Small machine shops and laboratories need a six-axis arm that loads machines, moves samples and presents parts. They order it from a catalogue, bolt it to a slotted bench and expect their own fitter to look after it. It is a small industrial arm for two-shift indoor work in dry, clean rooms. The drives, safety circuit and controls stand in a separate cabinet and aren't part of this order.

The bench has slots at 40 mm pitch with M8 slot nuts. Tools follow ISO 9409-1-31.5-4-M5. The cabinet's motor cable ends in a rectangular size 10B plug and its user cable in a 17-pin M23 plug; motor power is 200 V three-phase. Air comes in a 6 mm tube at 6 bar. Near the wrist, users need twelve signal wires and two switched air outlets.

Beginners will write programs for it. If the loaded arm runs past the end of its base swing at full speed, it must stop there, and the repair may need only cheap spares.

| Need | Target or limit |
|---|---|
| Load on the tool face | 7 kg, centre of mass up to 50 mm beyond the face |
| Reach, base axis to wrist centre | 710 mm |
| Axis speeds, from the base up | at least 400, 300, 450, 500, 500, 700 °/s |
| Base swing, forearm roll, wrist bend | at least ±150°, ±170°, ±105° |
| Repeatability | ±0.03 mm |
| Mass with everything that mounts it | at most 50 kg, for two people |
| Bench area under the fixed part, plugs apart | at most 400 × 270 mm |
| Protection | IP40 |
| Volume | 400 a year |
| Works cost without cabinet | at most €8,500 |

## Design

**What the stretched arm asks of its joints**

I number the axes J1 to J6 from the bench up. J2 stands 30 mm in front of J1; an upper arm of 340 mm and a forearm of 340 mm then give 710 mm. The last three axes meet in one point, which keeps the controller's arithmetic simple. The tool face is 90 mm beyond it.

J2 has the worst static load. The payload acts about 0.82 m out: 7 × 9.81 × 0.82 = 56 N m. I put the links beyond J2 at 21 kg, centred 0.32 m out, which adds 66 N m. At J3 the payload gives 33 N m and the links about 16. At J4 and J5 the payload's lever is 140 mm, so 9.6 N m, and the wrist's own weight brings that to about 10.

Repeatability settles the gears. A planetary gearbox with 3 arcminutes of backlash would let the wrist move 0.00087 × 710 = 0.6 mm. I take strain wave units on all six axes, each with its own crossed roller bearing.

**Forks, with the drive on one side and the cables on the other**

Links hung on one side of each other would be simpler to cast. But each bending joint would then need a hollow reducer for the harness, with a belt beside it. I make J2, J3 and J5 forks instead. The right cheek takes the drive; the left holds a hollow stub with a thin ball bearing, through which the harness passes. That bearing's outer ring floats, so the reducer alone locates the link along the axis. Only J1 and J4, where the cables must run along the axis, get hollow reducers.

J2's motor sits on the axis inside the upper arm's 140 mm barrel. With reducer and adapter in place, its flange is 91 mm from the left face. An ordinary 750 W motor is 124 mm long and would stick out. A flat one of 64 mm leaves 27 mm for the bearing's wall and a coil of harness. It is made to order, which I accept for a narrow shoulder.

J3's motor lies crosswise in the upper arm, 160 mm below its axis, because the elbow is full of J4's drive. A belt brings its torque up. J1, J4 and J5 also have belts; J6 is direct. The J1 motor stands upright behind the axis, within the base.

**Torque and speed, axis by axis**

I count 95% efficiency for a belt and 70 to 75% for a gear.

| Axis | Motor | Total ratio | Rated N m | °/s | Motor rpm |
|---|---|---|---|---|---|
| J1 | 750 W | 80 | 99 | 450 | 6000 |
| J2 | 750 W flat | 80 | 140 | 340 | 4530 |
| J3 | 400 W | 79.3 | 65 | 510 | 6740 |
| J4, J5 | 150 W | 66.7 | 16.6 | 550 | 6110 |
| J6 | 100 W | 50 | 9.4 | 820 | 6830 |

The motors are wound for 7000 rpm. J2 is the tightest in torque: 2.39 × 80 × 0.73 = 140 N m against 122. Its peak of 395 N m passes to the shoulder through a 7075 hub with twelve M5 screws on Ø89: 395 / 0.0445 / 12 = 740 N each, carried by friction: at 0.15 that takes 4.9 kN of preload, and an M5 of class 8.8 gives about 7. At the foot the same moment pulls 395 / 0.16 / 2 = 1.2 kN on each of two M10 screws.

**Running into the ends**

A rigid stop at J1 would put the whole blow into reducer and castings. I let a steel dog under the shoulder strike a slider between two mild steel tubes, Ø14 × 1.5 × 40. The drive's peak puts 281 / 0.082 = 3.4 kN on a tube, or 58 MPa over its 59 mm², so it stays whole. In a crash it folds. I estimate at least 12 kN over 24 mm, 288 J, against ½ × 8.7 × 7.85² = 268 J for the stretched, loaded arm; of its 8.7 kg m², the payload makes 7 × 0.85² = 5.1. With the payload's centre on the tool face it would be 250 J. After that the fitter takes out the upper arm, lifts the shoulder off the base and changes the tubes and one M3 screw. If the drive still pushes, it adds 3.4 kN × 24 mm = 82 J, and 350 J is too much for a tube. Before release the tubes must be of stronger steel, as the screw heads in their bores leave too little room for a thicker wall. They are worked out with the rotor's share, and dog, abutments, J1's bearing and its gear, through which the rotor is stopped, must bear the higher force.

J2 stops on polyurethane buffers, J3 on a buffer one way and a rubber pad the other, and J5 on a 6 mm pin in a groove. With software limits alone, a lost turn count could overtwist J4's wires. Among them are 200 V leads and the forearm's earth, so the forearm could become live. A 6 mm dowel, set in the forearm's root before the forearm goes on, therefore strikes a lug in the elbow's neck 1.5° beyond ±170°. The drive's peak puts 44 / 0.046 = 0.96 kN on it, which even at its tip, 12 mm out, bends it with only 540 MPa, under half of what hardened steel bears. Only J6 has no hard stop.

**Castings at 400 a year**

Milled from solid, the upper arm would start as a block of 484 × 144 × 228 mm, 43 kg of aluminium. Die casting can't core its closed hollows, and its tools would weigh on 400 arms a year. The six links are therefore sand cast in A356 with cores. That asks for walls of about 5 mm, 1.2° draft, 2 mm of stock on machined faces, and openings through which cores are held and cleared. Those openings later serve as hatches. Raw faces wander, so the upper arm passes the shoulder's cheeks with 3 mm on each side.

Visible covers are moulded in PC-ABS, 2.5 mm thick. Motor plates, lids and cable brackets are laser cut sheet, some of it bent. Hubs and stubs are turned from 7075, the tool flange from stainless steel. A 20 mm milled plate of 355 × 240 mm joins the foot to the bench slots with eight M8 screws.

Motors, gear sets, support bearings, belts, connectors and the air valve are bought. Several reducer housings are made to order round standard gear sets.

**Wires that must turn**

At J1 the wires pass through the axis in a loose length of 400 mm and twist 170° each way; at J4 they have 362 mm for 170°. J2, J3 and J5 are too short for twist. There the bundle is braided, lies still in the stub, and winds and unwinds in a flat coil behind it. The J5 coil is 230 mm long and has the tightest bend.

The harness comes in lengths for base, arm and wrist, plus a tool lead. The first three plug together under the left covers, and the tool lead inside the forearm, so one can be changed alone. A valve under the forearm's service plate feeds the two air outlets, beside a 12-pin socket. Cells in the base keep the encoders' turn counts.

**Putting it together, and taking it apart**

The base stands open below while the J1 reducer, motor and belt go in. Shoulder, upper arm with its J2 drive, elbow with its J4 drive, forearm and wrist follow. Harnesses are tied at mid travel, belts are tightened on slotted motor plates, and setting pins or notches zero each axis. The cover on the shoulder's floor closes before the upper arm goes in, the others last. The J3, J4 and J5 motors come out once their covers are off. Each takes its brake along, so what it holds is pinned or propped first. The J1 motor leaves behind the connector plate, but its screws are reached from below, so the base must first come off its table plate. To change the J2 drive the upper arm must be unplugged and lifted out of its fork. That is the price of the motor on the axis.

**Against the brief**

- Load: the drives hold it by calculation at J3, with 49 of 65 N m, and at J4 and J5, with about 10 of 16.6. J2 isn't settled: its 122 N m stand against 140, but only 134 if the gear gives 70%, and its motor's heat in the closed barrel must be worked out before release. Bearings and castings are to be tested under it, and the link masses are estimates until weighed.
- Reach: met, 710 mm.
- Speeds: met by gearing, at 450, 340, 510, 550, 550 and 820 °/s. Cycle time under load is to be tested.
- Travel: met, with ±170°, ±170° and ±120°. Harness life at these angles is to be tested. By my estimate the air hose twists slightly past its usual limit at J1, and may at J4, so this stays open: it needs a longer loose length or a hose rated for the twist.
- Repeatability: to be tested.
- Mass: met on a budget of 37 kg for the arm and 4.5 kg for the plate. Castings a few kilograms heavy would still pass.
- Bench area: met, 355 × 240 mm.
- IP40: to be tested. The probe is a 1 mm wire, which a running gap of 1 mm would let in. Cover seams are 0.5 mm, and so are the running gaps above the base ring and at the forearm's root. Even a tilt of 2 mrad, at which the load would sag by 1.7 mm, changes the first by only 0.22 mm and the second by 0.11 mm, so they neither close nor open to 1 mm. The probe still goes there first.
- Crash at the base swing: not met by calculation, with 350 J against 288 J. Without the drive's push the calculated margin is only 7%, and the motor's rotor, which turns 80 times as fast as the arm, can use that up. The stronger tubes are to be tested.
- Interfaces for bench, tool, cabinet, signals and air: met, with eight M8 holes on the 40 mm pitch, four M5 on Ø31.5, size 10B and 17-pin M23 sockets, twelve wires, a 6 mm inlet and two outlets, one of which the valve always feeds.
- Volume and two-shift life: not shown. Suppliers must confirm 400 sets a year, and the lives of gears, bearings and belts must be worked out from a load cycle.
- Cost: not costed; quotes must first be held against the €8,500. Sand castings, laser cut sheet and standard gear sets serve it; the flat motor and special housings work against it.

Three weak spots remain. J4's stop is rigid, and with the wrist bent the payload alone strikes it at full speed with ½ × 7 × 0.14² × 9.6² = 6 J. If the dowel broke, the wires could overtwist and the forearm could become live, so this blow is to be tested before release. J5's pin is as rigid and takes the same 6 J at a radius of 27 mm instead of 46, with the wrist's earth at stake, so its force must be worked out and tested too. The upper arm is the hardest casting to feed, so its first pieces are X-rayed at the cheeks, bearing wall and waist.

The stronger tubes that I ask for before release are not in the model yet: it still has those of mild steel.

design.py (build123d, millimetres) builds the pieces and their assembly, and ends with product, the parts list, where each made piece names the folder of its shop programs. Its other words: bodies: what moves as one, the first standing still; joins: how the copies of a body hold; joints: a tree, each at 0 in the pose drawn; couples: gears, screws, belts and cables; order: each copy with the way it comes from, and how far; show: about six seconds of the product at work; stands: false if it is held, hung or bolted down; mounted: what a wall, door or bench holds; yearly: how many are made in a year; spec: the ratings, loads, sizes and flows of such a product; drives: what moves each axis; tools: tool points with their payload; unit: two parts of one bought reducer or screw; harnesses: wires and cables with their ends, holds and runs, cut to length. Part 1 of 4:

FILE: design.py
"""Six-axis industrial arm, 7 kg payload, 710 mm reach, on its table plate.

Each link is drawn about its own axis with X forward, Y to the left and Z up.
The right side of every fork carries the drive, the left side the harness.
"""
import math
from collections import defaultdict, namedtuple
from contextlib import contextmanager
from functools import cache, partial

from build123d import *


def polar(r, angle, at=(0, 0)):
    return at[0] + r * math.cos(math.radians(angle)), at[1] + r * math.sin(math.radians(angle))


def bolt_circle(d, count, start=0):
    return [polar(d / 2, start + 360 * k / count) for k in range(count)]


def corners(u, v, at=(0, 0)):
    return [(at[0] + a, at[1] + b) for a, b in ((u, v), (-u, v), (-u, -v), (u, -v))]


def shifted(points, at):
    return [(u + at[0], v + at[1]) for u, v in points]


def spun(points, angle):
    return [polar(v, angle + 90, polar(u, angle)) for u, v in points]


# ---------------------------------------------------------------- axes
J2_X, J2_Z = 30, 380
UPPER_ARM = 340  # J2 to J3
J4_Z = 35  # J3 up to the J4 line
FOREARM = 340  # J3 to the wrist centre
FLANGE_X = 90  # wrist centre to the tool face
POSE = {"J1": 40, "J2": 36, "J3": 21, "J4": 20, "J5": -50, "J6": 0}  # from upper arm upright, forearm level
TRAVEL = {"J1": (-170, 170), "J2": (-105, 133), "J3": (-205, 65), "J4": (-170, 170), "J5": (-120, 120), "J6": (-360, 360)}

# ---------------------------------------------------------------- shop sizes
WALL = 5  # castings
COVER_WALL = 2.5  # mouldings
DRAFT = 1.2  # degrees, from the middle plane of each casting
STOCK = 2  # on cast faces that are machined
SEAM = 0.5  # gap round a let-in cover
RUN_GAP = 0.5  # where shoulder and forearm turn on the link below; keeps out a 1 mm wire
LEAD_IN = 0.5
EDGE_BREAK = 0.3  # on cut edges that a hand meets
RIM_LAND = 1  # a moulded rim that meets its seat at a flat angle ends this thick
GATE_POCKET, GATE_ROOM = (7, 3), 0.6  # room for the stub that a moulding's gate leaves
GATE_PAD, GATE_PAD_T = (4, 2.4), 1.4  # takes the gate where the rim is too thin
FAR = 125  # beyond the widest link

# ---------------------------------------------------------------- outer shapes
# Outlines are wrapped round circles (x, z, radius; a negative radius is hollow).
# Rows of a loft are (station, low, high, half width, fullness: 2 round, 5 nearly square).
FOOT, FOOT_H, FOOT_R = 190, 16, 12
BASE_TOP = 231
BASE_ROWS = [(4, -83, 83, 83, 3.8), (50, -84, 84, 84, 3.8), (100, -85, 85, 85, 3.8), (145, -86, 86, 86, 3.8), (175, -87, 87, 87, 3.7),
             (195, -91, 91, 91, 3.2), (210, -99, 99, 99, 2.4), (222, -104, 104, 104, 2.1), (BASE_TOP + STOCK, -106, 106, 106, 2)]
BOX_X, BOX_ROOT = -150, -50
BOX_RIM, BOX_BOSS, BOX_BOSS_L = 6, (9, 14), 12  # the rim is cored out between the bosses of the plate's screws
BOX_HALF, BOX_ROOT_HALF = 58, 64
BOX_FLOOR, BOX_EAVES, BOX_ROOF, BOX_ARCH, BOX_EDGE = 8, 171, 192, 100, 8
RING_R, RING_H = 108, 10.5

SHOULDER_Z = BASE_TOP + RING_H + RUN_GAP
CHEEK_R = 72
SHOULDER_SIDE = [(J2_X, J2_Z, CHEEK_R), (-98, 306, -38), (-128, 226, 26), (125, 215, 20), (138, 298, -58)]
SHOULDER_ROWS = [(SHOULDER_Z - STOCK, -108, 108, 108, 2), (262, -106, 108, 107, 2), (290, -106, 126, 106, 2), (325, -120, 170, 109, 2),
                 (352, -129, 188, 113, 2), (J2_Z, -130, 190, 115, 2), (408, -130, 190, 113, 2), (432, -130, 190, 109, 2), (460, -130, 190, 100, 2)]
SHOULDER_GAP = 73  # half width of the fork
SHOULDER_FLOOR = 270
SHOULDER_SLOT = [(150, 480, 20), (-150, 480, 20), (-150, 264, 20), (-52, SHOULDER_FLOOR - 120, -120), (62, SHOULDER_FLOOR - 40, -40), (150, 240, 20)]

ARM_SIDE = [(0, 0, CHEEK_R), (99, 90, -60), (339, 125, -300), (-180, 315, 251), (0, UPPER_ARM, CHEEK_R)]
ARM_ROWS = [(z, -160, 160, half, 2) for z, half in
            [(-80, 75), (0, 74), (50, 72), (90, 68), (120, 73), (160, 95), (200, 104), (240, 108), (290, 110), (340, 114), (385, 109), (420, 100)]]
ARM_HALF = 70  # half width of the lower barrel
ARM_GAP = 62  # half width of the upper fork
BRIDGE_TOP, BRIDGE_R, BRIDGE_L, BRIDGE_SLOPE = (-1.5, 209.5), 19, 55, 25  # the fork's floor arches over the J3 motor
ARM_SLOT = [(120, 440, 30), (-130, 440, 30), (-130, 130, 30), (*polar(-BRIDGE_L, BRIDGE_SLOPE, BRIDGE_TOP), -BRIDGE_R), (*BRIDGE_TOP, -BRIDGE_R),
            (10, 172, -16), (54, 158, 28), (120, 160, 30)]  # hollow in front, where the forearm covers roll past

ELBOW_FRONT, ELBOW_BACK, ELBOW_TAIL, ELBOW_HALF = 129.5, -59, -75, 60
ELBOW_ROWS = [(0, -67, 93, 63, 5), (22, -66, 93, 63, 5), (45, -59, 92, 62, 5), (68, -45, 91, 60, 4.4), (90, -31, 91, 58, 3.4), (110, -23, 91, 57, 2.4),
              (ELBOW_FRONT + STOCK, -21, 91, 56, 2)]
ELBOW_ROUND = 3.2  # fullness of the tail, seen from the side

FORE_BACK, FORE_TIP, FORE_HALF = ELBOW_FRONT + RUN_GAP - FOREARM, 45, 54
FORE_ROWS = [(FORE_BACK - STOCK, -56, 56, 56, 2), (-202, -56, 56, 57, 2.2), (-188, -54, 54, 62, 3.3), (-172, -52, 52, 65, 4.5), (-150, -51, 51, 66, 5),
             (-75, -48, 48, 66, 5), (0, -45, 45, 66, 5)]
FORE_GAP, FORE_SLOT = 40, -74  # half width and end of the wrist fork

WRIST_FRONT, WRIST_TAIL, WRIST_HALF = 60, -69, 38
WRIST_ROWS = [(-10, -42, 42, 41, 4.5), (5, -42, 42, 41, 4.5), (20, -41, 41, 41, 4), (35, -40, 40, 39, 3), (50, -38, 38, 38, 2.2), (WRIST_FRONT + STOCK, -37, 37, 37, 2)]
WRIST_ROUND, WRIST_WALL = 3, 4.5

# ---------------------------------------------------------------- standard parts
PITCH = {3: 0.5, 4: 0.7, 5: 0.8, 6: 1, 8: 1.25, 10: 1.5}
CLEAR = {3: 3.4, 4: 4.5, 5: 5.5, 6: 6.6, 8: 9, 10: 11}  # ISO 273
HEAD = {3: 5.5, 4: 7, 5: 8.5, 6: 10, 8: 13, 10: 16}  # ISO 4762
SUNK = {3: 3.5, 6: 6.5}  # depth of a counterbore
HEX_KEY = {3: 2.5, 4: 3, 5: 4, 6: 5, 8: 6, 10: 8}
THREAD_DEPTH = {3: 8, 4: 8, 6: 9}  # blind
DOWEL_L = {3: 10, 5: 12, 6: 24}  # ISO 8734, by diameter
DOWEL_PLAY = 0.02  # of the reamers, for retaining compound
STUD_L = {3: 6, 5: 8}  # of hexagon standoffs
CLINCH_D, CLINCH_L = 4.2, 8  # self-clinching standoff M3
KEY = {8: (3, 1.2), 10: (3, 1.2), 14: (5, 2), 19: (6, 2.5)}  # DIN 6885: width, and height over the shaft
KEY_L = 10
CORD, GLAND_W, GLAND_DEPTH = 1, 1.4, 0.75  # O-rings and their grooves

# ---------------------------------------------------------------- drives
# Strain wave units stand with the underside of their flange on z = 0 and their output upward.
# Their gear sets are standard; the rear threads, and the housings of all but the hollow units, are made to order
Bolts = namedtuple("Bolts", "m points")
Reducer = namedtuple("Reducer", "kind size ratio peak flange flange_t bolts body pilot depth out_z out_d out_bolts proud rear_bolts grams")
REDUCER = {
    "J1": Reducer("hollow", 32, 50, 281, 147, 11, Bolts(5, bolt_circle(132, 12)), 115, 115, 32.5, 25, 97, Bolts(5, bolt_circle(72, 12)), 4,
                  Bolts(5, corners(35, 35)), (2650, 600, 500)),
    "J2": Reducer("cup", 32, 80, 395, 130, 10, Bolts(5, bolt_circle(119, 12)), 106, 106, 21, 22, 90, Bolts(8, bolt_circle(56, 8, 22.5)), 1,
                  Bolts(5, bolt_circle(96, 4, 45)), (1450, 650, 360)),
    "J3": Reducer("through-shaft", 25, 50, 127, 107, 8, Bolts(4, bolt_circle(96, 12)), 86, 86, 23, 16, 72, Bolts(6, bolt_circle(48, 8, 22.5)), 1,
                  None, (930, 360, 230)),
    "J4": Reducer("hollow", 17, 50, 44, 84, 7, Bolts(3, bolt_circle(74, 12)), 64, 64, 28.5, 20, 54, Bolts(3, bolt_circle(40, 12, 15)), 4,
                  Bolts(3, corners(24, 14)), (680, 200, 120)),
    "J5": Reducer("short-cup", 20, 50, 39, 74, 5, Bolts(3, bolt_circle(68, 8, 22.5)), 62, 62, 3, 23, 44, Bolts(3, bolt_circle(28, 12, 15)), 9,
                  None, (260, 200, 80)),
    "J6": Reducer("cup", 17, 50, 44, 74, 6, Bolts(3, bolt_circle(68, 8, 22.5)), 62, 62, 12, 19, 53, Bolts(3, bolt_circle(47, 8, 22.5)), 1,
                  Bolts(3, corners(26, 7)), (380, 160, 60)),
}
Pins = namedtuple("Pins", "d housing output")  # one dowel clocks each housing and each output
PINS = {"J1": Pins(5, polar(66, 15), polar(36, 15)), "J2": Pins(5, polar(59.5, 15), (28, 0)), "J3": Pins(5, polar(48, 15), (24, 0)),
        "J4": Pins(3, polar(37, 15), (0, 20)), "J5": Pins(3, (-34, 0), (18.5, 0)), "J6": Pins(3, (0, -34), (0, -23.5))}
Hollow = namedtuple("Hollow", "bore shaft end_d bolts collar flange length")  # input shaft, and the cable sleeve in it
HOLLOW = {"J1": Hollow(36, 44, 54, Bolts(4, bolt_circle(45, 6)), 44, 54, 93), "J4": Hollow(19, 24, 32, Bolts(3, bolt_circle(25.5, 6)), 29, 33, 75)}
HOLLOW_END = 7  # the input end stands out of the housing
PILOT_DEPTH, SLEEVE_FLANGE = 3, 2
OUT_THREAD = {3: 7, 5: 9.5, 6: 10, 8: 11.5}
OUT_RECESS = {"J2": 30, "J3": 36, "J6": 16}
MOUTH, MOUTH_SEAL = {"J2": 82, "J6": 44}, {"J2": 86, "J6": 46}  # of the cup units, and the O-ring round it
ADAPTER_T, ADAPTER_THREAD = {"J2": 6, "J6": 9}, 6.2
CAM_HUB = {"J2": (26, 2), "J6": (18, 4)}  # diameter and end of the wave generator's hub
CAM_SHOULDER, CAM_SCREW, CAM_THREAD, CAM_WASHER = 18, 5, 12, (5.5, 18, 2)  # an end screw clamps J2's wave generator against a step of the motor's shaft

# Servo motors stand with their flange on z = 0 and their shaft upward; socket is (height over the axis, z of its mouth, way it opens);
# grams are those of case, rotor and brake. They give 2.39, 1.27, 0.48 and 0.32 N m, three times that at peak, and are wound
# for 7000 rpm. The flat motor and the sockets are made to order
Motor = namedtuple("Motor", "name frame across length flange_t pilot bolts shaft shaft_l socket grams")
MOTOR_750 = Motor("750 W", 80, 104, 124, 8, 70, Bolts(5, bolt_circle(90, 4, 45)), 19, 35, (40, -100, 1), (2050, 730, 220))
MOTOR_FLAT = Motor("750 W flat", 104, 104, 64, 6, 70, REDUCER["J2"].rear_bolts, 14, 28, (43, -44, 1), (1830, 600, 170))
MOTOR_400 = Motor("400 W", 60, 80, 116, 7, 50, Bolts(4, bolt_circle(70, 4, 45)), 14, 30, (22, -116, -1), (1130, 365, 105))
MOTOR_150 = Motor("150 W", 40, 54, 108, 5, 30, Bolts(4, bolt_circle(46, 2, 45)), 8, 25, (20, -86, 1), (530, 160, 40))
MOTOR_100 = Motor("100 W", 40, 54, 96, 5, 30, Bolts(4, bolt_circle(46, 2, 45)), 8, 25, (20, -74, 1), (460, 130, 40))
MOTOR = {"J1": MOTOR_750, "J2": MOTOR_FLAT, "J3": MOTOR_400, "J4": MOTOR_150, "J5": MOTOR_150, "J6": MOTOR_100}
SOCKET, SOCKET_PITCH, SOCKET_RISE, ENCODER_D = (10.2, 7.1), 11.6, 3.8, 33  # for Micro-Fit 2x3 and DF11 2x4

Belt = namedtuple("Belt", "pitch teeth width driver driven")
BELT = {"J1": Belt(5, 65, 12, 25, 40), "J3": Belt(5, 87, 9, 18, 28), "J4": Belt(3, 62, 6, 30, 40), "J5": Belt(3, 104, 6, 30, 40)}
Tooth = namedtuple("Tooth", "cord back depth root flare tip")  # HTD: a round root, flanks that open by the flare, and round tips
TOOTH = {3: Tooth(0.38, 0.8, 1.3, 0.95, 8, 0.3), 5: Tooth(0.57, 1.15, 2.2, 1.6, 6, 0.5)}
PULLEY_FLANGE, PULLEY_PLAY = 1, 1
INPUT_SHAFT = {"J3": 10, "J5": 8}
TAKE_UP = 1.5  # the motor plates slide this far each way
PLATE_T = {"J1": 6, "J3": 4, "J4": 4, "J5": 4}
STANDOFF = {"J1": 30, "J4": 22}


def pitch_radius(belt, teeth):
    return belt.pitch * teeth / (2 * math.pi)


def centres(belt):
    a, b = pitch_radius(belt, belt.driven), pitch_radius(belt, belt.driver)
    free = belt.pitch * belt.teeth - math.pi * (a + b)
    return (free + math.sqrt(free ** 2 - 8 * (a - b) ** 2)) / 4


CENTRES = {joint: centres(belt) for joint, belt in BELT.items()}

# Forks: half width of the link inside, seat of hub and stub, bore, bolt circle, bearing (ISO 15), cable way, and the way the harness leaves.
Fork = namedtuple("Fork", "x z half seat bore flange pcd m hub_screws bearing way lead")
BELT_LEAN = 7  # the J3 motor lies behind the arm's centre line
FORK = {
    "J2": Fork(J2_X, J2_Z, ARM_HALF, 81, 76, 102, 89, 5, 12, (50, 65, 7), 42, 90),
    "J3": Fork(0, UPPER_ARM, ELBOW_HALF, 70, 64, 88, 76, 5, 8, (40, 52, 7), 33, 90 + BELT_LEAN),
    "J5": Fork(0, 0, WRIST_HALF, FORE_HALF, 44, 63, 54, 3, 0, (30, 42, 7), 22, 180),
}
FORK_FLANGE_T = 4
LIGHT_PRESS, BEARING_FLOAT = 0.01, 0.01  # the forks' outer rings slide in their seats; all other rings are pressed

# Zeroing: at an axis' zero a setting pin goes through both links (diameter, radius), or a blade into a notch in each (radius of its floor)
SETTING_PIN = {"J1": (6, 98.5), "J2": (6, 44.5), "J3": (6, 38), "J5": (4, 34.5)}
NOTCH_W, NOTCH_L, J4_NOTCH, WRIST_NOTCH, TOOL_NOTCH = 4, 4, 52.5, 34, 25

# End stops, in degrees past each end of the travel. A raw cast face strays 1.5 mm: J2's stops have one and stand 2.5 mm or more off,
# J3's rear stop has two and stands 4 mm or more off
OVERRUN = {"J1": (-1.5, 1.5), "J2": (-1.5, 1.5), "J3": (-2.5, 1), "J4": (-1.5, 1.5), "J5": (-0.5, 0.5)}
STOP = {joint: [end + past for end, past in zip(TRAVEL[joint], OVERRUN[joint])] for joint in OVERRUN}
BUFFER_D, BUFFER_H, BUFFER_M, BUFFER_STUD, BUFFER_BOSS, BUFFER_SEAT = 25, 8, 6, 6, 15, 29
ARM_BUFFER = (39.5, 108)
ELBOW_LAND, LAND_ROOT, LAND_W = (117, -25), 101, 22  # under the elbow's neck, for the buffer on the bridge
ANVIL, ANVIL_H = (63, 87, -13, 13), 9  # on the shoulder's floor, for the arm's buffer
ARM_BACK, BACK_BUFFERS = (-70.8, 121.5), [(-56, 0), (56, 0)]  # where the arm lies on the shoulder's two buffers
STOP_PAD, STOP_PAD_T, STOP_PAD_AT, STOP_PAD_SCREWS = (74, 26), 3, 39, [(-32, 0), (32, 0)]  # on the bridge, for the elbow's top
J5_PIN, STOP_DEPTH, STOP_PLAY = 6, 4.5, 1
J4_PIN, J4_PIN_R, J4_LUG_R = 6, 46, 43  # a dowel in the forearm's root strikes a lug in the elbow's neck, which ends at this radius

# J1's stop: a dog under the shoulder strikes the tooth of a slider, which lies in the base between two steel tubes. A tube bears the drive's
# peak torque (3.4 kN) unharmed. In a crash it folds at 12 to 20 kN over up to 24 mm, which is 290 J or more against the 268 J of the
# loaded arm at full reach and speed (350 J if the drive still pushes), and then stands solid on its abutment. It is changed after that, with the slider's sheared screw
J1_STOP_R, DECK_D, ABUTMENT_AT = 82, 150, 107  # the abutments begin this many degrees from the front
CRUSH_D, CRUSH_WALL, CRUSH_L, CRUSH_AT, CRUSH_PLAY, CRUSH_ROOM = 14, 1.5, 40, 144, 0.3, 23
SLIDER_R, SLIDER_TOOTH, SLIDER_H, SLIDER_SCREW, SLIDER_HOLE, SLIDER_THREAD = (74, 91.5), 3.5, 21, polar(J1_STOP_R, 170), 4, 10  # the tooth by its half angle
DOG, DOG_T, DOG_TOE_R, DOG_TOE_H, DOG_SCREWS, DOG_THREAD = (54, 22), 12, 75, 7, [(70, -13), (70, 13)], 12  # the foot by its heel and half width

J1_SEAT, DECK_T = 208, 10
J1_OUT = J1_SEAT + REDUCER["J1"].out_z
BARREL_FACE, J4_ROOM, J4_SCREW_SEAT, J5_SCREW_SEAT = 2 * CHEEK_R + 4, 100, 50, 36  # diameters of machined faces
FLANGE_ROOM, SLEEVE_ROOM, PLATE_ROOM, BEARING_LIP = 1, 0.4, 2, 4
J3_OPENING, LEDGE_T = (68, 63), 8
J2_SEAT = REDUCER["J2"].out_z - ARM_HALF
J3_SEAT = REDUCER["J3"].out_z - ELBOW_HALF
J3_LEDGE, J3_BELT = -59, -83
J3_TILT = BRIDGE_SLOPE + BELT_LEAN  # the motor turns a flat to the elbow, which folds back over it
CASE_TURN = {"J1": 90, "J2": 0, "J3": J3_TILT, "J4": -90, "J5": 0, "J6": 180}  # of each motor about its shaft
J3_BEARING, J3_BEARING_LIP, J3_SOCKET = (12, 28, 8), 2, 13  # 6001 in the hub; depth of the input shaft in the reducer
J3_PLATE_SCREWS = corners(7, 35.5)
J3_PLATE = [(*p, 6) for p in sorted(corners(25, 25) + corners(7.5, 35.5), key=lambda p: math.atan2(p[1], p[0]))]
J4_OUT = FORE_BACK + PILOT_DEPTH
J4_SEAT = FOREARM + J4_OUT - REDUCER["J4"].out_z
J5_OUT, J5_LEDGE, J5_BELT = -30, -43, -63
J5_SEAT = J5_OUT - REDUCER["J5"].out_z + REDUCER["J5"].flange_t
J5_PLATE, J5_PLATE_SCREWS = (50, 62), corners(18, 26)
HUB_WALL = {"J1": 8, "J4": 7, "J5": 6}  # of the link, under the output screws
TOOL_D, TOOL_T, TOOL_RECESS, TOOL_PCD, TOOL_PIN = 40, 11, 20, 31.5, 5  # ISO 9409-1-31.5-4-M5
TOOL_FOOT, TOOL_FOOT_T, TOOL_SCREW_SEAT = 56, 5, 2  # the ring that is screwed to the J6 output

# ---------------------------------------------------------------- covers and fittings
TABLE_T, TABLE_BACK, TABLE_FRONT, TABLE_HALF = 20, -205, 150, 120
TABLE_PITCH = 40  # of the table's slots
TABLE_HOLES = [(i * TABLE_PITCH, j * TABLE_PITCH) for i in (-4, -2, 1, 3) for j in (-2.5, 2.5)]
FOOT_BOLTS, FOOT_DOWELS, FOOT_DOWEL_D, FOOT_DOWEL_DEPTH = corners(80, 80), [(0, 86), (0, -86)], 6, 9
FOOT_PAD, FOOT_PAD_D, FOOT_PAD_SLOPE = FOOT_H + 1, 18, 30
FLOOR_OPENING, FLOOR_COVER, FLOOR_RECESS, FLOOR_SCREWS = 124, 148, 4, bolt_circle(136, 4, 45)
LIFT_PAD, LIFT_PAD_Y, LIFT_PAD_X, LIFT_PAD_Z, LIFT_HOLES = (58, 22), 94, 12, 190, [(-16, 0), (16, 0)]
BACK_RIB, BACK_RIB_W = (-107, -85, 186, BASE_TOP + STOCK - SEAM), 26  # from the box's roof up to the ring
RING_BORE, RING_SCREWS = 181, bolt_circle(197, 4, 45)
SHOULDER_SPIGOT = 178
SHEET, PANEL_T, FLOOR_COVER_T = 2, 4, 1.5
FOAM, REBATE = 3, 2  # the plates seat on metal and squeeze their gaskets by a third
COVER_FOAM, COVER_GAP = 1.5, 1  # so do the forearm covers, on their posts
PANEL_GASKET_W = 3.5
PANEL_SCREWS = [(y, z) for y in (-52.5, 52.5) for z in (18, 92, 163)]
MAIN_AT, MAIN_CUT, MAIN_SCREWS = (0, 44), (65, 35), corners(41.5, 16)  # EN 175301-801 size 10B
MAIN_H, HOOD_H, GLAND_H = 29, 57, 24
USER_AT, USER_HOLE, USER_SCREWS = (-16, 96), 20, corners(10, 10)  # M23 flange socket
USER_H, USER_PLUG_L = 12, 64
AIR_AT, AIR_THREAD = (28, 96), 12
BATTERY_AT, BATTERY_CUT, BATTERY_LID, BATTERY_SCREWS = (0, 147), (72, 52), (90, 62), corners(41, 24)
BOARD, BOARD_T, BOARD_SCREWS = (68, 48), 1.6, [(-30, 0), (30, 0)]
HOLDER_PEGS = [(-23.25, 20.5), (23.25, 8.5), (23.25, -20.5), (-23.25, -8.5)]  # of two AA cell holders

CAP_DOME = 225  # radius of the axis caps' crown
Cap = namedtuple("Cap", "d top posts")
CAP = {"J2": Cap(103, 115, bolt_circle(64, 4, 45)), "J3": Cap(89, 114, bolt_circle(76, 4, 45))}
BELT_CAP_TURN = 45  # the cap over the J3 belt has one post between the spans and two well beside them
HUMP_D, HUMP_SEAT, HUMP_RIM, HUMP_H, HUMP_OPENING, HUMP_SCREWS = 118, SHOULDER_FLOOR - 1.5, 6, 17, 86, bolt_circle(99, 4, 45)
ARM_COVER = [(22, 149, 8), (48, 260, 8), (-54, 271, 8), (-55, 147, 8)]
ARM_COVER_SEAT = 73
ARM_COVER_SCREWS = {ARM_COVER_SEAT: [(22, 151), (-54, 149)], 90: [(45, 257), (-53, 268)]}  # by the height of their seats
LUG, LUG_L = {ARM_COVER_SEAT: (9, 6), 90: (12, 12)}, 26  # the boss of each screw, and the rib that ties it to the nearest wall
HATCH_SEAT, HATCH_Z, HATCH, HATCH_OPENING, HATCH_SCREWS = -69.5, 97, (84, 98), (60, 76), corners(36, 43)
ELBOW_SCREWS, ELBOW_TONGUE, ELBOW_GATE = corners(38, 28, (0, 14)), (37, 26), (0, -52)
FORE_COVER, FORE_COVER_H = [(0, 0, 40.5), (-160, 18, 24), (-160, -18, 24)], 19
FORE_COVER_SCREWS = [(-171, 24), (-171, -24), (-56, 30), (-56, -30)]
SERVICE_X, SERVICE_SEAT, SERVICE, SERVICE_OPENING, SERVICE_SCREWS = -154, 47, (60, 56), (44, 42), corners(25.5, 23.5)
SERVICE_REBATE = (52, 50)
TOOL_SOCKET_AT, TOOL_SOCKET_THREAD = (0, 10), 16
VALVE_AT, VALVE, VALVE_PORTS, VALVE_SCREWS = (0, -11), (38, 14, 22), [(-5.5, 0), (5.5, 0)], [(-15, 0), (15, 0)]
VALVE_INLET, BASE_HOSE, ARM_HOSE = (12, 0), (4, 2.5), (3, 2.1)  # the thinner hose bears the twist of J4
PAIR, WRIST_PAIR = (0.13, 2), (0.05, 1.5)  # encoder pairs: mm2 of a core, diameter; the finer one bears the bend of the J5 coil
ACCESS_D = 54  # for the driver that reaches the J4 output screws
POST_D, WELL_D = 8.6, 6.2
BRACKET_FOOT, BRACKET_HOLES = (9, 19), [(0, 5.2), (0, -5.2)]
BRACKET_L, BRACKET_W, BRACKET_T, BRACKET_TIE, BRACKET_HEEL, BRACKET_HEAD = 45, 12, 2.5, 34, 10, (5, 26)
STUB_ANGLE_AT = {"J2": 0, "J3": 180, "J5": 150}  # round each stub from its tongue
STUB_LEG, STUB_LEG_W, STUB_LEG_ROOM, STUB_FLAG, STUB_LIP = 36, 8, 1.5, (15, 4), (3, 6)
FLOOR_LUG, FLOOR_LUG_SEAT, FLOOR_LUG_T, FLOOR_ANGLE = (15.5, 90, -10, 10), 14, 8, (20, 0)  # in the base, for the cable angle and the earth screw
TIE_BAR, TIE_BAR_X, TIE_BAR_END = 8, -22, 26  # a square bar on each side of the floor opening, for cable ties
TIE_BRIDGE_AT, TIE_BRIDGE, TIE_BRIDGE_T = (-50, 40, -28), (47, 85, -12, 12), 6  # in the upper arm, for the outer end of the J2 coil
WRIST_LID_X, WRIST_LID_SEAT, WRIST_LID, WRIST_OPENING, WRIST_LID_SCREWS = -6, -36.5, (64, 56), (49, 48), corners(28.5, 18)  # underneath
WRIST_LEDGE, WRIST_LEDGE_SEAT, WRIST_LEDGE_T = (-30, 4, -FAR, -13), -27.5, 5.5  # behind the lid
WRIST_TONGUE, WRIST_TONGUE_L = (-7, 18), 15
EARTH_AT = {"base": (46, 0), "shoulder": (0, 32), "upper arm": (24, -222), "elbow": (-37, 14), "forearm": (-172, 0), "wrist": (-25, 17.5)}  # M4
RING_T = 0.8  # of a ring terminal
# M4 holes for the user's cable clips, in pairs. Round a link's rim: (x, z, angle at which they face, y); in the elbow's flanks: (x, y, z, angle above level)
CLIP_PAIRS = {"shoulder": [(-32, 413, 152, 82)], "upper arm": [(39.2, 80, 10, 50), (64, 264, -11, 85), (69.8, 328, -2, 85), (-70.2, 312, 180, 85)],
              "forearm": [(-176, -51, -90, 44), (-57, -46.5, -90, 44)]}
ELBOW_CLIPS, CLIP_BOSS = [(104, 57, 20, 0), (73, 52.5, 78, 35)], (10, 13)
BULKHEAD_L = 11
RIB_BOSS = (8, 20)
RIB_SEAT, RIB_Y, RIB_Z = 22, 14, 100  # boss for the cable angle in the upper arm


# ================================================================ sketches and features
def level(z):
    return Plane.XY.offset(z)


def under(z):
    return Plane((0, 0, z), x_dir=(1, 0, 0), z_dir=(0, 0, -1))


def flank(y, x=0, z=0):
    """A face that looks out to the left (y > 0) or right; its second axis points down on the left, up on the right."""
    return Plane((x, y, z), x_dir=(1, 0, 0), z_dir=(0, math.copysign(1, y), 0))


def front(x, z=0):
    return Plane((x, 0, z), x_dir=(0, 1, 0), z_dir=(1, 0, 0))


def back(x, z=0):
    return Plane((x, 0, z), x_dir=(0, -1, 0), z_dir=(-1, 0, 0))


def slope(x, z, angle):
    """A face across a link that looks out at this angle above +X; its first axis points to the left."""
    return Plane((x, 0, z), x_dir=(0, 1, 0), z_dir=Vector(1, 0, 0).rotate(Axis.Y, -angle))


def wrap(circles, inset=0):
    """Arcs and their common tangents, anticlockwise round the circles."""
    rounds = [(Vector(x, y), r - inset) for x, y, r in circles]
    tangents = []
    for (a, ra), (b, rb) in zip(rounds, rounds[1:] + rounds[:1]):
        way = (b - a).normalized().rotate(Axis.Z, math.degrees(math.asin((ra - rb) / (b - a).length)))
        out = way.rotate(Axis.Z, -90)
        tangents.append((a + out * ra, b + out * rb, way))
    with BuildSketch() as outline:
        with BuildLine():
            for (start, end, way), following in zip(tangents, tangents[1:] + tangents[:1]):
                Line(start, end)
                TangentArc(end, following[0], tangent=way)
        make_face()
    return outline.sketch


def oblong(u0, u1, v0, v1, r):
    with BuildSketch() as outline:
        with Locations(((u0 + u1) / 2, (v0 + v1) / 2)):
            RectangleRounded(u1 - u0, v1 - v0, r)
    return outline.sketch


def discs(d, points=((0, 0),)):
    with BuildSketch() as outline:
        with Locations(*points):
            Circle(d / 2)
    return outline.sketch


def sector(r0, r1, half, middle=0):
    """Part of a ring, that many degrees to each side of its middle."""
    with BuildSketch() as part:
        Polygon((0, 0), *(polar(2 * r1, middle + hand * half) for hand in (-1, 1)), align=None)
        Circle(r1, mode=Mode.INTERSECT)
        Circle(r0, mode=Mode.SUBTRACT)
    return part.sketch


def half_section(points):
    """The section of a turned piece, from (radius, z) points."""
    with BuildSketch(Plane.XZ) as outline:
        with BuildLine():
            Polyline(*[p for p, q in zip(points, points[1:] + points[:1]) if p != q], close=True)
        make_face()
    return outline.sketch


def loft_section(row, upright):
    """One row of a loft: two halves that lean in from the parting plane by the draft."""
    station, low, high, half, fullness = row
    lean, steps, halves = math.tan(math.radians(DRAFT)), 20, []
    place = (lambda u, y, s: Vector(u, y, s)) if upright else (lambda u, y, s: Vector(s, y, u))
    for hand in (1, -1):
        points = []
        for c, s in (polar(1, 180 * k / steps) for k in range(steps + 1)):
            reach = (abs(c) ** fullness + abs(s) ** fullness) ** (-1 / fullness)
            y = half * reach * s
            points.append(place((low + high) / 2 + hand * ((high - low) / 2 - lean * y) * reach * c, hand * y, station))
        ways = [place(-lean * hand, way * hand, 0) * (half * math.pi / steps) for way in (1, -1)]
        halves.append(Edge.make_spline(points, ways, parameters=list(range(steps + 1)), scale=False))
    return Wire(halves)


def nose(row, tip, roundness):
    """Rows that close a loft from the given row out to its tip."""
    station, low, high, half, fullness = row
    middle, rows = (low + high) / 2, []
    for t in (0.25, 0.48, 0.68, 0.83, 0.93, 0.98, 0.997):
        tall = (high - low) / 2 * (1 - t ** roundness) ** (1 / roundness)
        rows.append((station + (tip - station) * t, middle - tall, middle + tall, half * (1 - t ** fullness) ** (1 / fullness), fullness - (fullness - 3) * t ** 4))
    return rows


def inside(rows, wall):
    return [(station, low + wall, high - wall, half - wall, fullness) for station, low, high, half, fullness in rows]


def evened(rows, count=24):
    """Rows at even steps, on curves that pass through the given ones without overshoot."""
    steps = [math.hypot(b[0] - a[0], max(abs(v - u) for u, v in zip(a[1:4], b[1:4]))) for a, b in zip(rows, rows[1:])]
    rates = [[(v - u) / h for u, v in zip(a, b)] for a, b, h in zip(rows, rows[1:], steps)]
    slopes = [rates[0], *([2 * p * q / (p + q) if p * q > 0 else 0 for p, q in zip(a, b)] for a, b in zip(rates, rates[1:])), rates[-1]]
    for i in range(count):
        run, k = i * sum(steps) / (count - 1), 0
        while k < len(steps) - 1 and run > steps[k]:
            run, k = run - steps[k], k + 1
        t, h = run / steps[k], steps[k]
        yield [(1 + 2 * t) * (1 - t) ** 2 * a + t * (1 - t) ** 2 * h * p + t * t * (3 - 2 * t) * b + t * t * (t - 1) * h * q
               for a, b, p, q in zip(rows[k], rows[k + 1], slopes[k], slopes[k + 1])]


def lofted(rows, upright=False):
    return Solid.make_loft([loft_section(row, upright) for row in evened(sorted(rows))])


def crowned(side, rows, wall, edge):
    """A link with a drafted outline, crowned flanks and rounded edges; with a wall, the room inside it."""
    with BuildPart() as link:
        extrude(Plane.XZ * wrap(side, wall), FAR, both=True, taper=DRAFT)
        add(lofted(inside(rows, wall), upright=True), mode=Mode.INTERSECT)
        crowns = link.faces().filter_by(GeomType.BSPLINE).sort_by(SortBy.AREA)[-2:]
        fillet([e for e in crowns.edges() if abs(e.center().Y) > 1 and e.center().Z > rows[0][0] + 1], edge)
    return link.part


def fork_gap(outline, half, corner, wall=0):
    with BuildPart() as gap:
        extrude(Plane.XZ * wrap(outline, -wall), half + wall, both=True)
        fillet(gap.faces().filter_by(Axis.Y).edges(), corner + wall)
    return gap.part


def prism(face, outline, length, taper=0):
    return extrude(face * outline, length, taper=taper, mode=Mode.PRIVATE)


def block(x0, x1, y0, y1, z0, z1):
    return Solid.make_box(x1 - x0, y1 - y0, z1 - z0, Plane((x0, y0, z0)))


def pocket(floor, outline, height=60):
    """Takes away what stands on the floor within the outline."""
    extrude(floor * outline, height, mode=Mode.SUBTRACT)


def drill(face, points, d, depth):
    extrude(face * discs(d, points), -depth, mode=Mode.SUBTRACT)


def seat(face, d, depth):
    """A fitting bore with its lead-in."""
    drill(face, [(0, 0)], d, depth)
    add(Solid.make_cone(d / 2, d / 2 + LEAD_IN, LEAD_IN, face.offset(-LEAD_IN)), mode=Mode.SUBTRACT)


def tap(face, points, m, depth=None, run_out=3):
    """Blind threads, drilled some pitches deeper."""
    depth = depth or THREAD_DEPTH[m]
    drill(face, points, m, depth)
    drill(face, points, m - PITCH[m], depth + run_out * PITCH[m])


def ream(face, points, d, depth):
    """Blind dowel holes."""
    drill(face, points, d + DOWEL_PLAY, depth)
    drill(face, points, d - 0.2, depth + 1)


def pin_hole(face, joint, at, depth):
    drill(face, [at], PINS[joint].d + DOWEL_PLAY, depth)


def notch(r):
    with BuildSketch() as outline:
        with Locations((0, r + 1.5 * NOTCH_W)):
            SlotOverall(3 * NOTCH_W, NOTCH_W, rotation=90)
    return outline.sketch


def keyway(shaft, z):
    """A seat for a round-ended key on the +X side of a shaft."""
    width, height = KEY[shaft]
    with BuildSketch(front(shaft / 2 + height - width, z)) as slot:
        SlotOverall(KEY_L, width, rotation=90)
    return extrude(slot.sketch, width, mode=Mode.PRIVATE)


def threads(face, points, m, depth, male=False):
    return [{"male": male, "d": m, "pitch": PITCH[m], "from": list(face.from_local_coords((*p, 0))), "to": list(face.from_local_coords((*p, -depth)))} for p in points]


def turned(face, angle):
    return Plane(face.origin, x_dir=face.x_dir.rotate(Axis((0, 0, 0), face.z_dir), angle), z_dir=face.z_dir)


# ================================================================ castings
# Each has an outer shape and the sand core that hollows it; the machining follows in make_.
def centred(size, r, grow=0):
    return oblong(-size[0] / 2 - grow, size[0] / 2 + grow, -size[1] / 2 - grow, size[1] / 2 + grow, r + grow)


def fork_face(joint, hand, y=None):
    """The seat of a fork's stub (hand 1) or drive hub (-1); its first axis points back along the link."""
    fork = FORK[joint]
    return turned(flank(hand * (y or fork.seat), fork.x, fork.z), hand * fork.lead)


def fork_screws(joint, hand):
    count = 6 if hand > 0 else FORK[joint].hub_screws
    return bolt_circle(FORK[joint].pcd, count, 180 / count)


def cap_turn(joint, hand):
    return BELT_CAP_TURN if (joint, hand) == ("J3", -1) else 0


def cap_posts(joint, hand):
    return spun(CAP[joint].posts, cap_turn(joint, hand))


def fork_pin(joint):
    """The dowel of a drive hub, between two posts of its cap, or the stop pin of J5."""
    return polar(-FORK[joint].pcd / 2, cap_turn(joint, -1))


def setting_hole(joint, lead=0):
    d, r = SETTING_PIN[joint]
    return [polar(-r, lead)], d


def arc_groove(r, width, end):
    with BuildSketch() as groove:
        with BuildLine(mode=Mode.PRIVATE) as path:
            CenterArc((0, 0), r, -end, 2 * end)
        SlotArc(path.wire(), width)
    return groove.sketch


def j1_deck():
    """The reducer's seat, and the groove round it as far as the abutments."""
    return arc_groove(J1_STOP_R, RING_BORE - 2 * J1_STOP_R, ABUTMENT_AT) + discs(DECK_D)


def crush_rooms(width, corner):
    with BuildSketch() as rooms:
        with Locations(*(Rot(0, 0, hand * CRUSH_AT) * Pos(J1_STOP_R, 0) for hand in (1, -1))):
            RectangleRounded(width, CRUSH_L + CRUSH_PLAY, corner)
    return rooms.sketch


def stop_bay():
    """Behind the reducer: the slider's way, and room for the tubes' folds."""
    return sector(J1_STOP_R - CRUSH_ROOM, SLIDER_R[1] + SEAM, 180 - CRUSH_AT, 180) + crush_rooms(CRUSH_ROOM, 4.2)


def slider_end(hand):
    way = hand * CRUSH_AT
    return Plane((*polar((CRUSH_L + CRUSH_PLAY) / 2, way + hand * 90, polar(J1_STOP_R, way)), CRUSH_D / 2), x_dir=(0, 0, 1), z_dir=(*polar(1, way - hand * 90), 0))


def dog_seat(grow=0):
    heel, half = DOG
    return oblong(heel - grow, RING_R - 8, -half - grow, half + grow, 6.5 + grow)


def j5_groove():
    """The way of the stop pin; its round ends are the stops."""
    return arc_groove(FORK["J5"].pcd / 2, J5_PIN + STOP_PLAY, STOP["J5"][1])


def j2_stop(x, z):
    """The face of the shoulder that stands a buffer's height off this place on the arm's front or back, at the end of the travel."""
    way = math.copysign(1, x)
    return Plane(Pos(J2_X, 0, J2_Z) * Rot(0, STOP["J2"][x > 0], 0) * slope(x + way * BUFFER_H, z, 90 + 90 * way).location)


def arm_buffer_seats():
    """On the arm's front, and on the bridge, a buffer's height off the elbow's land at the stop."""
    x, z = ELBOW_LAND
    return slope(*ARM_BUFFER, 0), Plane(Pos(0, 0, UPPER_ARM) * Rot(0, STOP["J3"][1], 0) * slope(x, z - BUFFER_H, 90).location)


def stop_pad_seat():
    return slope(*polar(BRIDGE_R, BRIDGE_SLOPE + 90, polar(-STOP_PAD_AT, BRIDGE_SLOPE, BRIDGE_TOP)), BRIDGE_SLOPE + 90)


def clip_holes(link):
    if link == "elbow":
        return [(Plane((x, hand * y, z), x_dir=(1, 0, 0), z_dir=(0, *polar(hand, hand * angle))), [(0, 0)]) for x, y, z, angle in ELBOW_CLIPS for hand in (1, -1)]
    return [(slope(x, z, angle), [(-y, 0), (y, 0)]) for x, z, angle, y in CLIP_PAIRS[link]]


def core_clip_bosses(link):
    for holes in clip_holes(link):
        drill(*holes, *CLIP_BOSS)


def tap_clip_holes(link):
    for holes in clip_holes(link):
        tap(*holes, 4)


def machine_cheek(joint, hand):
    fork, face = FORK[joint], fork_face(joint, hand)
    wall = fork.seat - fork.half
    if joint in CAP:
        pocket(face, discs(CAP[joint].d + 2 * SEAM))
    if joint == "J3":
        drill(face, cap_posts(joint, hand), CLEAR[4], wall)
    seat(face, fork.bore, wall)
    drill(face, fork_screws(joint, hand), fork.m, wall)
    if hand > 0:
        points, d = setting_hole(joint)
        drill(face, points, d + DOWEL_PLAY, wall)
    else:
        pin_hole(face, joint, fork_pin(joint), wall)


def machine_support(joint):
    """The cable side of the link in a fork: bearing seat, cable way and setting hole."""
    face, (_, outer, width) = flank(FORK[joint].half), FORK[joint].bearing
    points, d = setting_hole(joint, FORK[joint].lead)
    seat(face, outer + BEARING_FLOAT, width + 0.5)
    drill(face, [(0, 0)], outer - BEARING_LIP, 11)
    ream(face, points, d, d)


def core_cheeks(joint):
    """Leaves a boss inside each cheek and opens its two bores."""
    fork = FORK[joint]
    for hand in (1, -1):
        face = fork_face(joint, hand).offset(STOCK)
        drill(face, [(0, 0)], fork.flange - 1, fork.seat - fork.half)
        extrude(face * discs(CAP[joint].d - 2 * STOCK), FAR - fork.seat)
        extrude(face * discs(fork.bore - 2 * STOCK), fork.half - fork.seat - STOCK)


def box_section(half=BOX_HALF, wall=0):
    y, eaves = half - BOX_EDGE, BOX_EAVES - (half - BOX_HALF) / 2
    return wrap([(y, BOX_FLOOR + BOX_EDGE, BOX_EDGE), (y, eaves, BOX_EDGE), (0, BOX_ROOF - BOX_ARCH, BOX_ARCH),
                 (-y, eaves, BOX_EDGE), (-y, BOX_FLOOR + BOX_EDGE, BOX_EDGE)], wall)


def box_opening(grow=0):
    return wrap([(37, 22, 7.5), (23, 158, 21.5), (-23, 158, 21.5), (-37, 22, 7.5)], -grow)


def floor_lug_face():
    return oblong(4, 58, -18, 18, 7)


def lift_pad(hand):
    return flank(hand * LIFT_PAD_Y, LIFT_PAD_X, LIFT_PAD_Z)


@cache
def base_skin():
    with BuildPart() as skin:
        add(lofted(BASE_ROWS, upright=True))
        loft([front(BOX_X) * box_section(), front(BOX_ROOT) * box_section(BOX_ROOT_HALF)])
        extrude(Plane.XZ * oblong(*BACK_RIB, 1), BACK_RIB_W / 2, both=True, taper=DRAFT)
        foot = prism(level(-STOCK), centred((FOOT, FOOT), FOOT_R), FOOT_H + STOCK)
        add(foot.fillet(3, foot.edges().group_by(Axis.Z)[-1]))
        extrude(level(FOOT_H) * discs(FOOT_PAD_D, FOOT_BOLTS), FOOT_PAD - FOOT_H + STOCK, taper=FOOT_PAD_SLOPE)
        for hand in (1, -1):
            extrude(lift_pad(hand).offset(-11) * centred(LIFT_PAD, 6), 11, taper=8)
    return skin.part


@cache
def base_core():
    with BuildPart() as core:
        add(lofted(inside(BASE_ROWS, WALL), upright=True))
        add(block(-FAR, FAR, -FAR, FAR, 12, J1_SEAT - DECK_T), mode=Mode.INTERSECT)
        loft([front(BOX_X + BOX_RIM) * box_section(wall=WALL), front(BOX_ROOT) * box_section(BOX_ROOT_HALF, WALL)])
        for at in PANEL_SCREWS:
            pocket(back(BOX_X), Pos(*at) * centred(BOX_BOSS, 2), -BOX_BOSS_L)
        for hand in (1, -1):
            pocket(lift_pad(hand).offset(-16), centred((52, 24), 6))
        extrude(front(BOX_X - 1) * box_opening(), 18)
        extrude(front(BOX_X - 1) * box_opening(PANEL_GASKET_W), REBATE + 1)
        extrude(level(-STOCK - 1) * discs(FLOOR_OPENING), 20)
        extrude(level(J1_SEAT - DECK_T) * discs(REDUCER["J1"].pilot - 2 * STOCK), DECK_T + STOCK)
        extrude(level(J1_SEAT + STOCK) * discs(RING_BORE - 2 * STOCK), BASE_TOP - J1_SEAT + 1)
        for hand in (1, -1):
            pocket(level(J1_SEAT + STOCK), sector(DECK_D / 2 - STOCK, RING_R, 12.5, hand * (ABUTMENT_AT + 13.5)), CRUSH_D)
        pocket(level(FLOOR_LUG_SEAT - STOCK), oblong(*FLOOR_LUG, 3), FLOOR_LUG_T + STOCK)
        for hand in (1, -1):
            pocket(flank(hand * TIE_BAR_END, TIE_BAR_X, FLOOR_LUG_SEAT), centred((TIE_BAR, TIE_BAR), 1.5), FAR)
    return core.part


@cache
def make_base():
    reducer = REDUCER["J1"]
    with BuildPart() as base:
        add(base_skin())
        add(base_core(), mode=Mode.SUBTRACT)
        # mounting face
        pocket(under(0), discs(300))
        pocket(under(FLOOR_RECESS), discs(FLOOR_COVER + 2 * SEAM))
        drill(under(FLOOR_RECESS), FLOOR_SCREWS, 3, 9)
        ream(under(0), FOOT_DOWELS, FOOT_DOWEL_D, FOOT_DOWEL_DEPTH + 1)
        pocket(level(FOOT_PAD), discs(FOOT_PAD_D, FOOT_BOLTS), STOCK)
        drill(level(FOOT_PAD), FOOT_BOLTS, CLEAR[10], FOOT_PAD)
        pocket(under(FLOOR_LUG_SEAT), floor_lug_face())
        drill(under(FLOOR_LUG_SEAT), shifted(BRACKET_HOLES, FLOOR_ANGLE), 3, FLOOR_LUG_T)
        drill(under(FLOOR_LUG_SEAT), [EARTH_AT["base"]], 4, FLOOR_LUG_T)
        # J1 deck
        pocket(level(BASE_TOP), discs(300))
        pocket(level(J1_SEAT + CRUSH_D), discs(RING_BORE + 2 * SEAM))
        pocket(level(J1_SEAT), j1_deck() + stop_bay())
        seat(level(J1_SEAT), reducer.pilot, DECK_T)
        drill(level(J1_SEAT), reducer.bolts.points, reducer.bolts.m, DECK_T)
        pin_hole(level(J1_SEAT), "J1", PINS["J1"].housing, DECK_T)
        drill(level(J1_SEAT), [SLIDER_SCREW], 3, DECK_T)
        ream(level(BASE_TOP), *setting_hole("J1"), 6)
        tap(level(BASE_TOP), RING_SCREWS, 3)
        # connector face, and the pads for the transport bracket
        tap(back(BOX_X), PANEL_SCREWS, 4)
        for hand in (1, -1):
            tap(lift_pad(hand), LIFT_HOLES, 6)
    return base.part


@cache
def shoulder_skin():
    with BuildPart() as skin:
        add(crowned(SHOULDER_SIDE, SHOULDER_ROWS, 0, 8))
        extrude(level(SHOULDER_Z - STOCK) * discs(SHOULDER_SPIGOT + 2 * STOCK), J1_OUT - PILOT_DEPTH - SHOULDER_Z)
        add(shoulder_gap(), mode=Mode.SUBTRACT)
        extrude(level(SHOULDER_FLOOR + ANVIL_H) * oblong(*ANVIL, 3), -20)
        pocket(j2_stop(*ARM_BUFFER), centred((BUFFER_D + 3, BUFFER_D + 9), 2))
        extrude(j2_stop(*ARM_BACK).offset(STOCK) * discs(BUFFER_D + 1, BACK_BUFFERS), -BUFFER_H)
    return skin.part


def shoulder_gap(wall=0):
    return fork_gap(SHOULDER_SLOT, SHOULDER_GAP, 14, wall)

def shoulder_webs():
    """Join floor, wall and sole under the stops and round the setting hole."""
    x = j2_stop(*ARM_BACK).origin.X
    with BuildSketch() as webs:
        for (u, v), width in [((ANVIL[0] + 11, 0), 22), *(((x, y), 22) for y, _ in BACK_BUFFERS), (*setting_hole("J1")[0], 12)]:
            SlotCenterPoint((1.25 * u, 1.25 * v), (u, v), width)
        add(discs(14, DOG_SCREWS))
    return webs.sketch


@cache
def shoulder_core():
    hub = J1_OUT + HUB_WALL["J1"]
    with BuildPart() as core:
        add(crowned(SHOULDER_SIDE, SHOULDER_ROWS, WALL, 4))
        pocket(under(SHOULDER_Z + 6), discs(300))
        extrude(level(hub - 3) * discs(148), 11)
        add(shoulder_gap(WALL), mode=Mode.SUBTRACT)
        drill(level(hub + STOCK), [(0, 0)], 104, 10)
        pocket(level(J1_OUT), dog_seat(8), SHOULDER_Z + 6 - J1_OUT)
        pocket(level(J1_OUT), shoulder_webs(), SHOULDER_FLOOR + WALL - J1_OUT)
        pocket(level(HUMP_SEAT - 9), discs(16, HUMP_SCREWS), 8)
        extrude(level(hub + STOCK) * discs(HUMP_OPENING - 2 * STOCK), 30)
        extrude(level(hub + STOCK) * discs(HOLLOW["J1"].collar - 2 * STOCK), -20)
        core_clip_bosses("shoulder")
        core_cheeks("J2")
    return core.part


@cache
def make_shoulder():
    reducer, sleeve, hub = REDUCER["J1"], HOLLOW["J1"], level(J1_OUT + HUB_WALL["J1"])
    sole = under(J1_OUT - PILOT_DEPTH)
    with BuildPart() as shoulder:
        add(shoulder_skin())
        add(shoulder_core(), mode=Mode.SUBTRACT)
        # J1 output seat
        pocket(sole, discs(300))
        pocket(under(SHOULDER_Z), discs(300) - discs(SHOULDER_SPIGOT))
        seat(sole, reducer.out_d, PILOT_DEPTH)
        drill(under(J1_OUT), [(0, 0)], sleeve.flange + SLEEVE_ROOM, SLEEVE_FLANGE)
        pocket(under(SHOULDER_Z), dog_seat())
        tap(under(SHOULDER_Z), DOG_SCREWS, 6, DOG_THREAD)
        ream(under(SHOULDER_Z), *setting_hole("J1"), SHOULDER_FLOOR - SHOULDER_Z)
        pocket(hub, discs(HUMP_OPENING), 35)
        drill(hub, [(0, 0)], sleeve.collar, HUB_WALL["J1"])
        drill(hub, reducer.out_bolts.points, CLEAR[reducer.out_bolts.m], HUB_WALL["J1"])
        pin_hole(hub, "J1", PINS["J1"].output, HUB_WALL["J1"])
        # buffers, floor cover, clip holes and cheeks
        pocket(j2_stop(*ARM_BACK), discs(BUFFER_SEAT, BACK_BUFFERS), 2 * BUFFER_H)
        tap(j2_stop(*ARM_BACK), BACK_BUFFERS, BUFFER_M)
        pocket(level(HUMP_SEAT), discs(HUMP_D + 2 * SEAM), 5)
        drill(level(HUMP_SEAT), HUMP_SCREWS, 3, 9)
        tap_clip_holes("shoulder")
        for hand in (1, -1):
            machine_cheek("J2", hand)
    return shoulder.part


def j3_ledge():
    face = fork_face("J3", -1, -J3_LEDGE)
    return turned(face.shift_origin(face.from_local_coords((CENTRES["J3"], 0))), J3_TILT)


def hatch_seat():
    return back(HATCH_SEAT, HATCH_Z)


def rib_seat():
    return back(RIB_SEAT).shift_origin((RIB_SEAT, RIB_Y, RIB_Z))


def tie_bridge():
    with BuildSketch() as bridge:
        add(oblong(*TIE_BRIDGE, TIE_BRIDGE_T + 2))
        offset(amount=-TIE_BRIDGE_T, mode=Mode.SUBTRACT)
    return bridge.sketch


def cover_lugs(screws, boss, rib):
    with BuildSketch() as lugs:
        add(discs(boss, screws))
        with Locations(*((x + math.copysign(LUG_L / 2, x), z) for x, z in screws)):
            Rectangle(LUG_L, rib)
    return lugs.sketch


def arm_cover_seats(hand):
    return [(flank(hand * y), [(x, -hand * z) for x, z in screws]) for y, screws in ARM_COVER_SCREWS.items()]


def arm_cover_openings(hand):
    """What is cut down to the lower seats, and the whole opening."""
    whole = wrap(ARM_COVER, -SEAM)
    return [outline if hand < 0 else Plane.YX * Rot(0, 0, 90) * -outline.face() for outline in (whole & oblong(-FAR, FAR, 0, 235, 1), whole)]


@cache
def upper_arm_skin():
    with BuildPart() as skin:
        add(crowned(ARM_SIDE, ARM_ROWS, 0, 9))
        add(upper_arm_gap(), mode=Mode.SUBTRACT)
        for face in arm_buffer_seats():
            extrude(face.offset(STOCK) * discs(BUFFER_D), -BUFFER_BOSS)
    return skin.part


def upper_arm_gap(wall=0):
    return fork_gap(ARM_SLOT, ARM_GAP, 24, wall)


@cache
def upper_arm_core():
    with BuildPart() as core:
        add(crowned(ARM_SIDE, ARM_ROWS, WALL, 4))
        add(upper_arm_gap(WALL), mode=Mode.SUBTRACT)
        # barrel: reducer ring on the right, bearing wall on the left
        pocket(flank(J2_SEAT + 12), discs(2 * CHEEK_R + 10))
        pocket(flank(ARM_HALF - WALL), discs(2 * CHEEK_R + 16))
        pocket(flank(ARM_HALF - 10), discs(106))
        extrude(flank(J2_SEAT + 12) * discs(REDUCER["J2"].pilot - 2 * STOCK), 45)
        extrude(flank(J2_SEAT - STOCK) * discs(REDUCER["J2"].flange - 2 * STOCK), 31)
        extrude(flank(ARM_HALF - 10) * discs(FORK["J2"].bearing[1] - 8), 21)
        # motor ledge, hatch frame, rib and bosses
        add(block(-80, 60, J3_LEDGE - STOCK, J3_LEDGE + LEDGE_T, 132, 245), mode=Mode.SUBTRACT)
        extrude(j3_ledge().offset(STOCK + 1) * centred(J3_OPENING, 8, -STOCK), -12)
        pocket(hatch_seat().offset(-7), centred(HATCH, 6, 4))
        add(block(RIB_SEAT + 2, 50, -2.5, 2.5, 66, 150), mode=Mode.SUBTRACT)
        pocket(rib_seat(), centred(RIB_BOSS, 3), -20)
        pocket(slope(*TIE_BRIDGE_AT), tie_bridge(), -TIE_BRIDGE_T)
        core_clip_bosses("upper arm")
        for face in arm_buffer_seats():
            drill(face, [(0, 0)], 2 * BUFFER_M + 1, BUFFER_BOSS)
        for hand in (1, -1):
            extrude(Plane.XZ.offset(hand * ARM_COVER_SEAT) * wrap(ARM_COVER, STOCK), hand * (FAR - ARM_COVER_SEAT))
            for y, screws in ARM_COVER_SCREWS.items():
                pocket(Plane.XZ.offset(hand * (y + STOCK)), cover_lugs(screws, *LUG[y]), -16 if (hand, y) == (1, ARM_COVER_SEAT) else -13 * hand)
        drill(flank(ARM_COVER_SEAT + STOCK), [EARTH_AT["upper arm"]], 12, 27)
        extrude(hatch_seat() * centred(HATCH_OPENING, 10), -8)
        extrude(hatch_seat() * centred(HATCH, 6, 1), 6)
        core_cheeks("J3")
    return core.part


@cache
def make_upper_arm():
    reducer = REDUCER["J2"]
    with BuildPart() as arm:
        add(upper_arm_skin())
        add(upper_arm_core(), mode=Mode.SUBTRACT)
        for hand in (1, -1):
            pocket(flank(hand * ARM_HALF), discs(BARREL_FACE))
            machine_cheek("J3", hand)
            for (face, screws), opening in zip(arm_cover_seats(hand), arm_cover_openings(hand)):
                pocket(face, opening)
                tap(face, screws, 3)
        # J2 reducer and support bearing
        pocket(flank(J2_SEAT), discs(reducer.flange + FLANGE_ROOM))
        seat(flank(J2_SEAT), reducer.pilot, 12)
        drill(flank(J2_SEAT), reducer.bolts.points, reducer.bolts.m, 12)
        pin_hole(flank(J2_SEAT), "J2", PINS["J2"].housing, 12)
        machine_support("J2")
        # J3 motor
        pocket(j3_ledge(), wrap(J3_PLATE, -PLATE_ROOM), 16)
        pocket(j3_ledge().offset(STOCK), centred(J3_OPENING, 8), -STOCK - LEDGE_T - 0.5)
        drill(j3_ledge(), J3_PLATE_SCREWS, 4, LEDGE_T)
        # hatch, and the boss behind it
        tap(rib_seat(), BRACKET_HOLES, 3)
        drill(hatch_seat(), HATCH_SCREWS, 3, 7)
        # earth screw, stops and clip holes
        tap(flank(ARM_COVER_SEAT), [EARTH_AT["upper arm"]], 4)
        for face in arm_buffer_seats():
            pocket(face, discs(BUFFER_SEAT), BUFFER_H)
            tap(face, [(0, 0)], BUFFER_M)
        drill(stop_pad_seat(), STOP_PAD_SCREWS, 3, WALL)
        tap_clip_holes("upper arm")
    return arm.part


@cache
def elbow_skin(wall=0):
    rows = inside(ELBOW_ROWS, wall)
    return lofted(rows + nose(rows[0], ELBOW_TAIL + wall, ELBOW_ROUND))


def elbow_land():
    z = ELBOW_LAND[1] - STOCK
    return extrude(Plane.XZ * oblong(LAND_ROOT - 4, ELBOW_FRONT + STOCK - 0.5, z, z + 9, 1), LAND_W / 2, both=True, taper=DRAFT, mode=Mode.PRIVATE)


def land_cut():
    """Seen from the neck."""
    return oblong(-LAND_W - 6, LAND_W + 6, ELBOW_LAND[1] - 20, ELBOW_LAND[1], 8.5)


def elbow_tail_screws():
    return ELBOW_SCREWS + shifted(BRACKET_HOLES, ELBOW_TONGUE)


def elbow_opening():
    return oblong(-31, 31, -42, 57, 8)


def j4_room(stock=0):
    """Round the J4 reducer's flange, less the lug that the forearm's stop pin strikes."""
    half, r = polar(J4_PIN_R, STOP["J4"][1])[1] - J4_PIN / 2 + stock, J4_ROOM / 2
    with BuildSketch() as room:
        Circle(r - stock)
        with Locations((0, r)):
            Rectangle(2 * half, 2 * (r - J4_LUG_R + stock), mode=Mode.SUBTRACT)
        fillet(room.vertices().sort_by(Axis.Y)[-2:], 3)
    return room.sketch


@cache
def elbow_core():
    with BuildPart() as core:
        add(elbow_skin(WALL))
        add(block(ELBOW_BACK + 7, J4_SEAT - 10, WALL - ELBOW_HALF, ELBOW_HALF - WALL, -FAR, FAR), mode=Mode.INTERSECT)
        pocket(flank(J3_SEAT + 10), discs(REDUCER["J3"].flange + 11))
        pocket(flank(ELBOW_HALF - 10), discs(94))
        core_clip_bosses("elbow")
        extrude(flank(J3_SEAT + 10) * discs(REDUCER["J3"].pilot - 2 * STOCK), 32)
        extrude(flank(J3_SEAT - STOCK) * discs(REDUCER["J3"].flange - 2 * STOCK), 20)
        extrude(flank(ELBOW_HALF - 10) * discs(FORK["J3"].bearing[1] - 8), 16)
        extrude(front(J4_SEAT - 10, J4_Z) * discs(REDUCER["J4"].pilot - 2 * STOCK), 29)
        extrude(front(J4_SEAT + STOCK, J4_Z) * j4_room(STOCK), 17)
        extrude(back(ELBOW_BACK + 8) * elbow_opening(), 11)
    return core.part
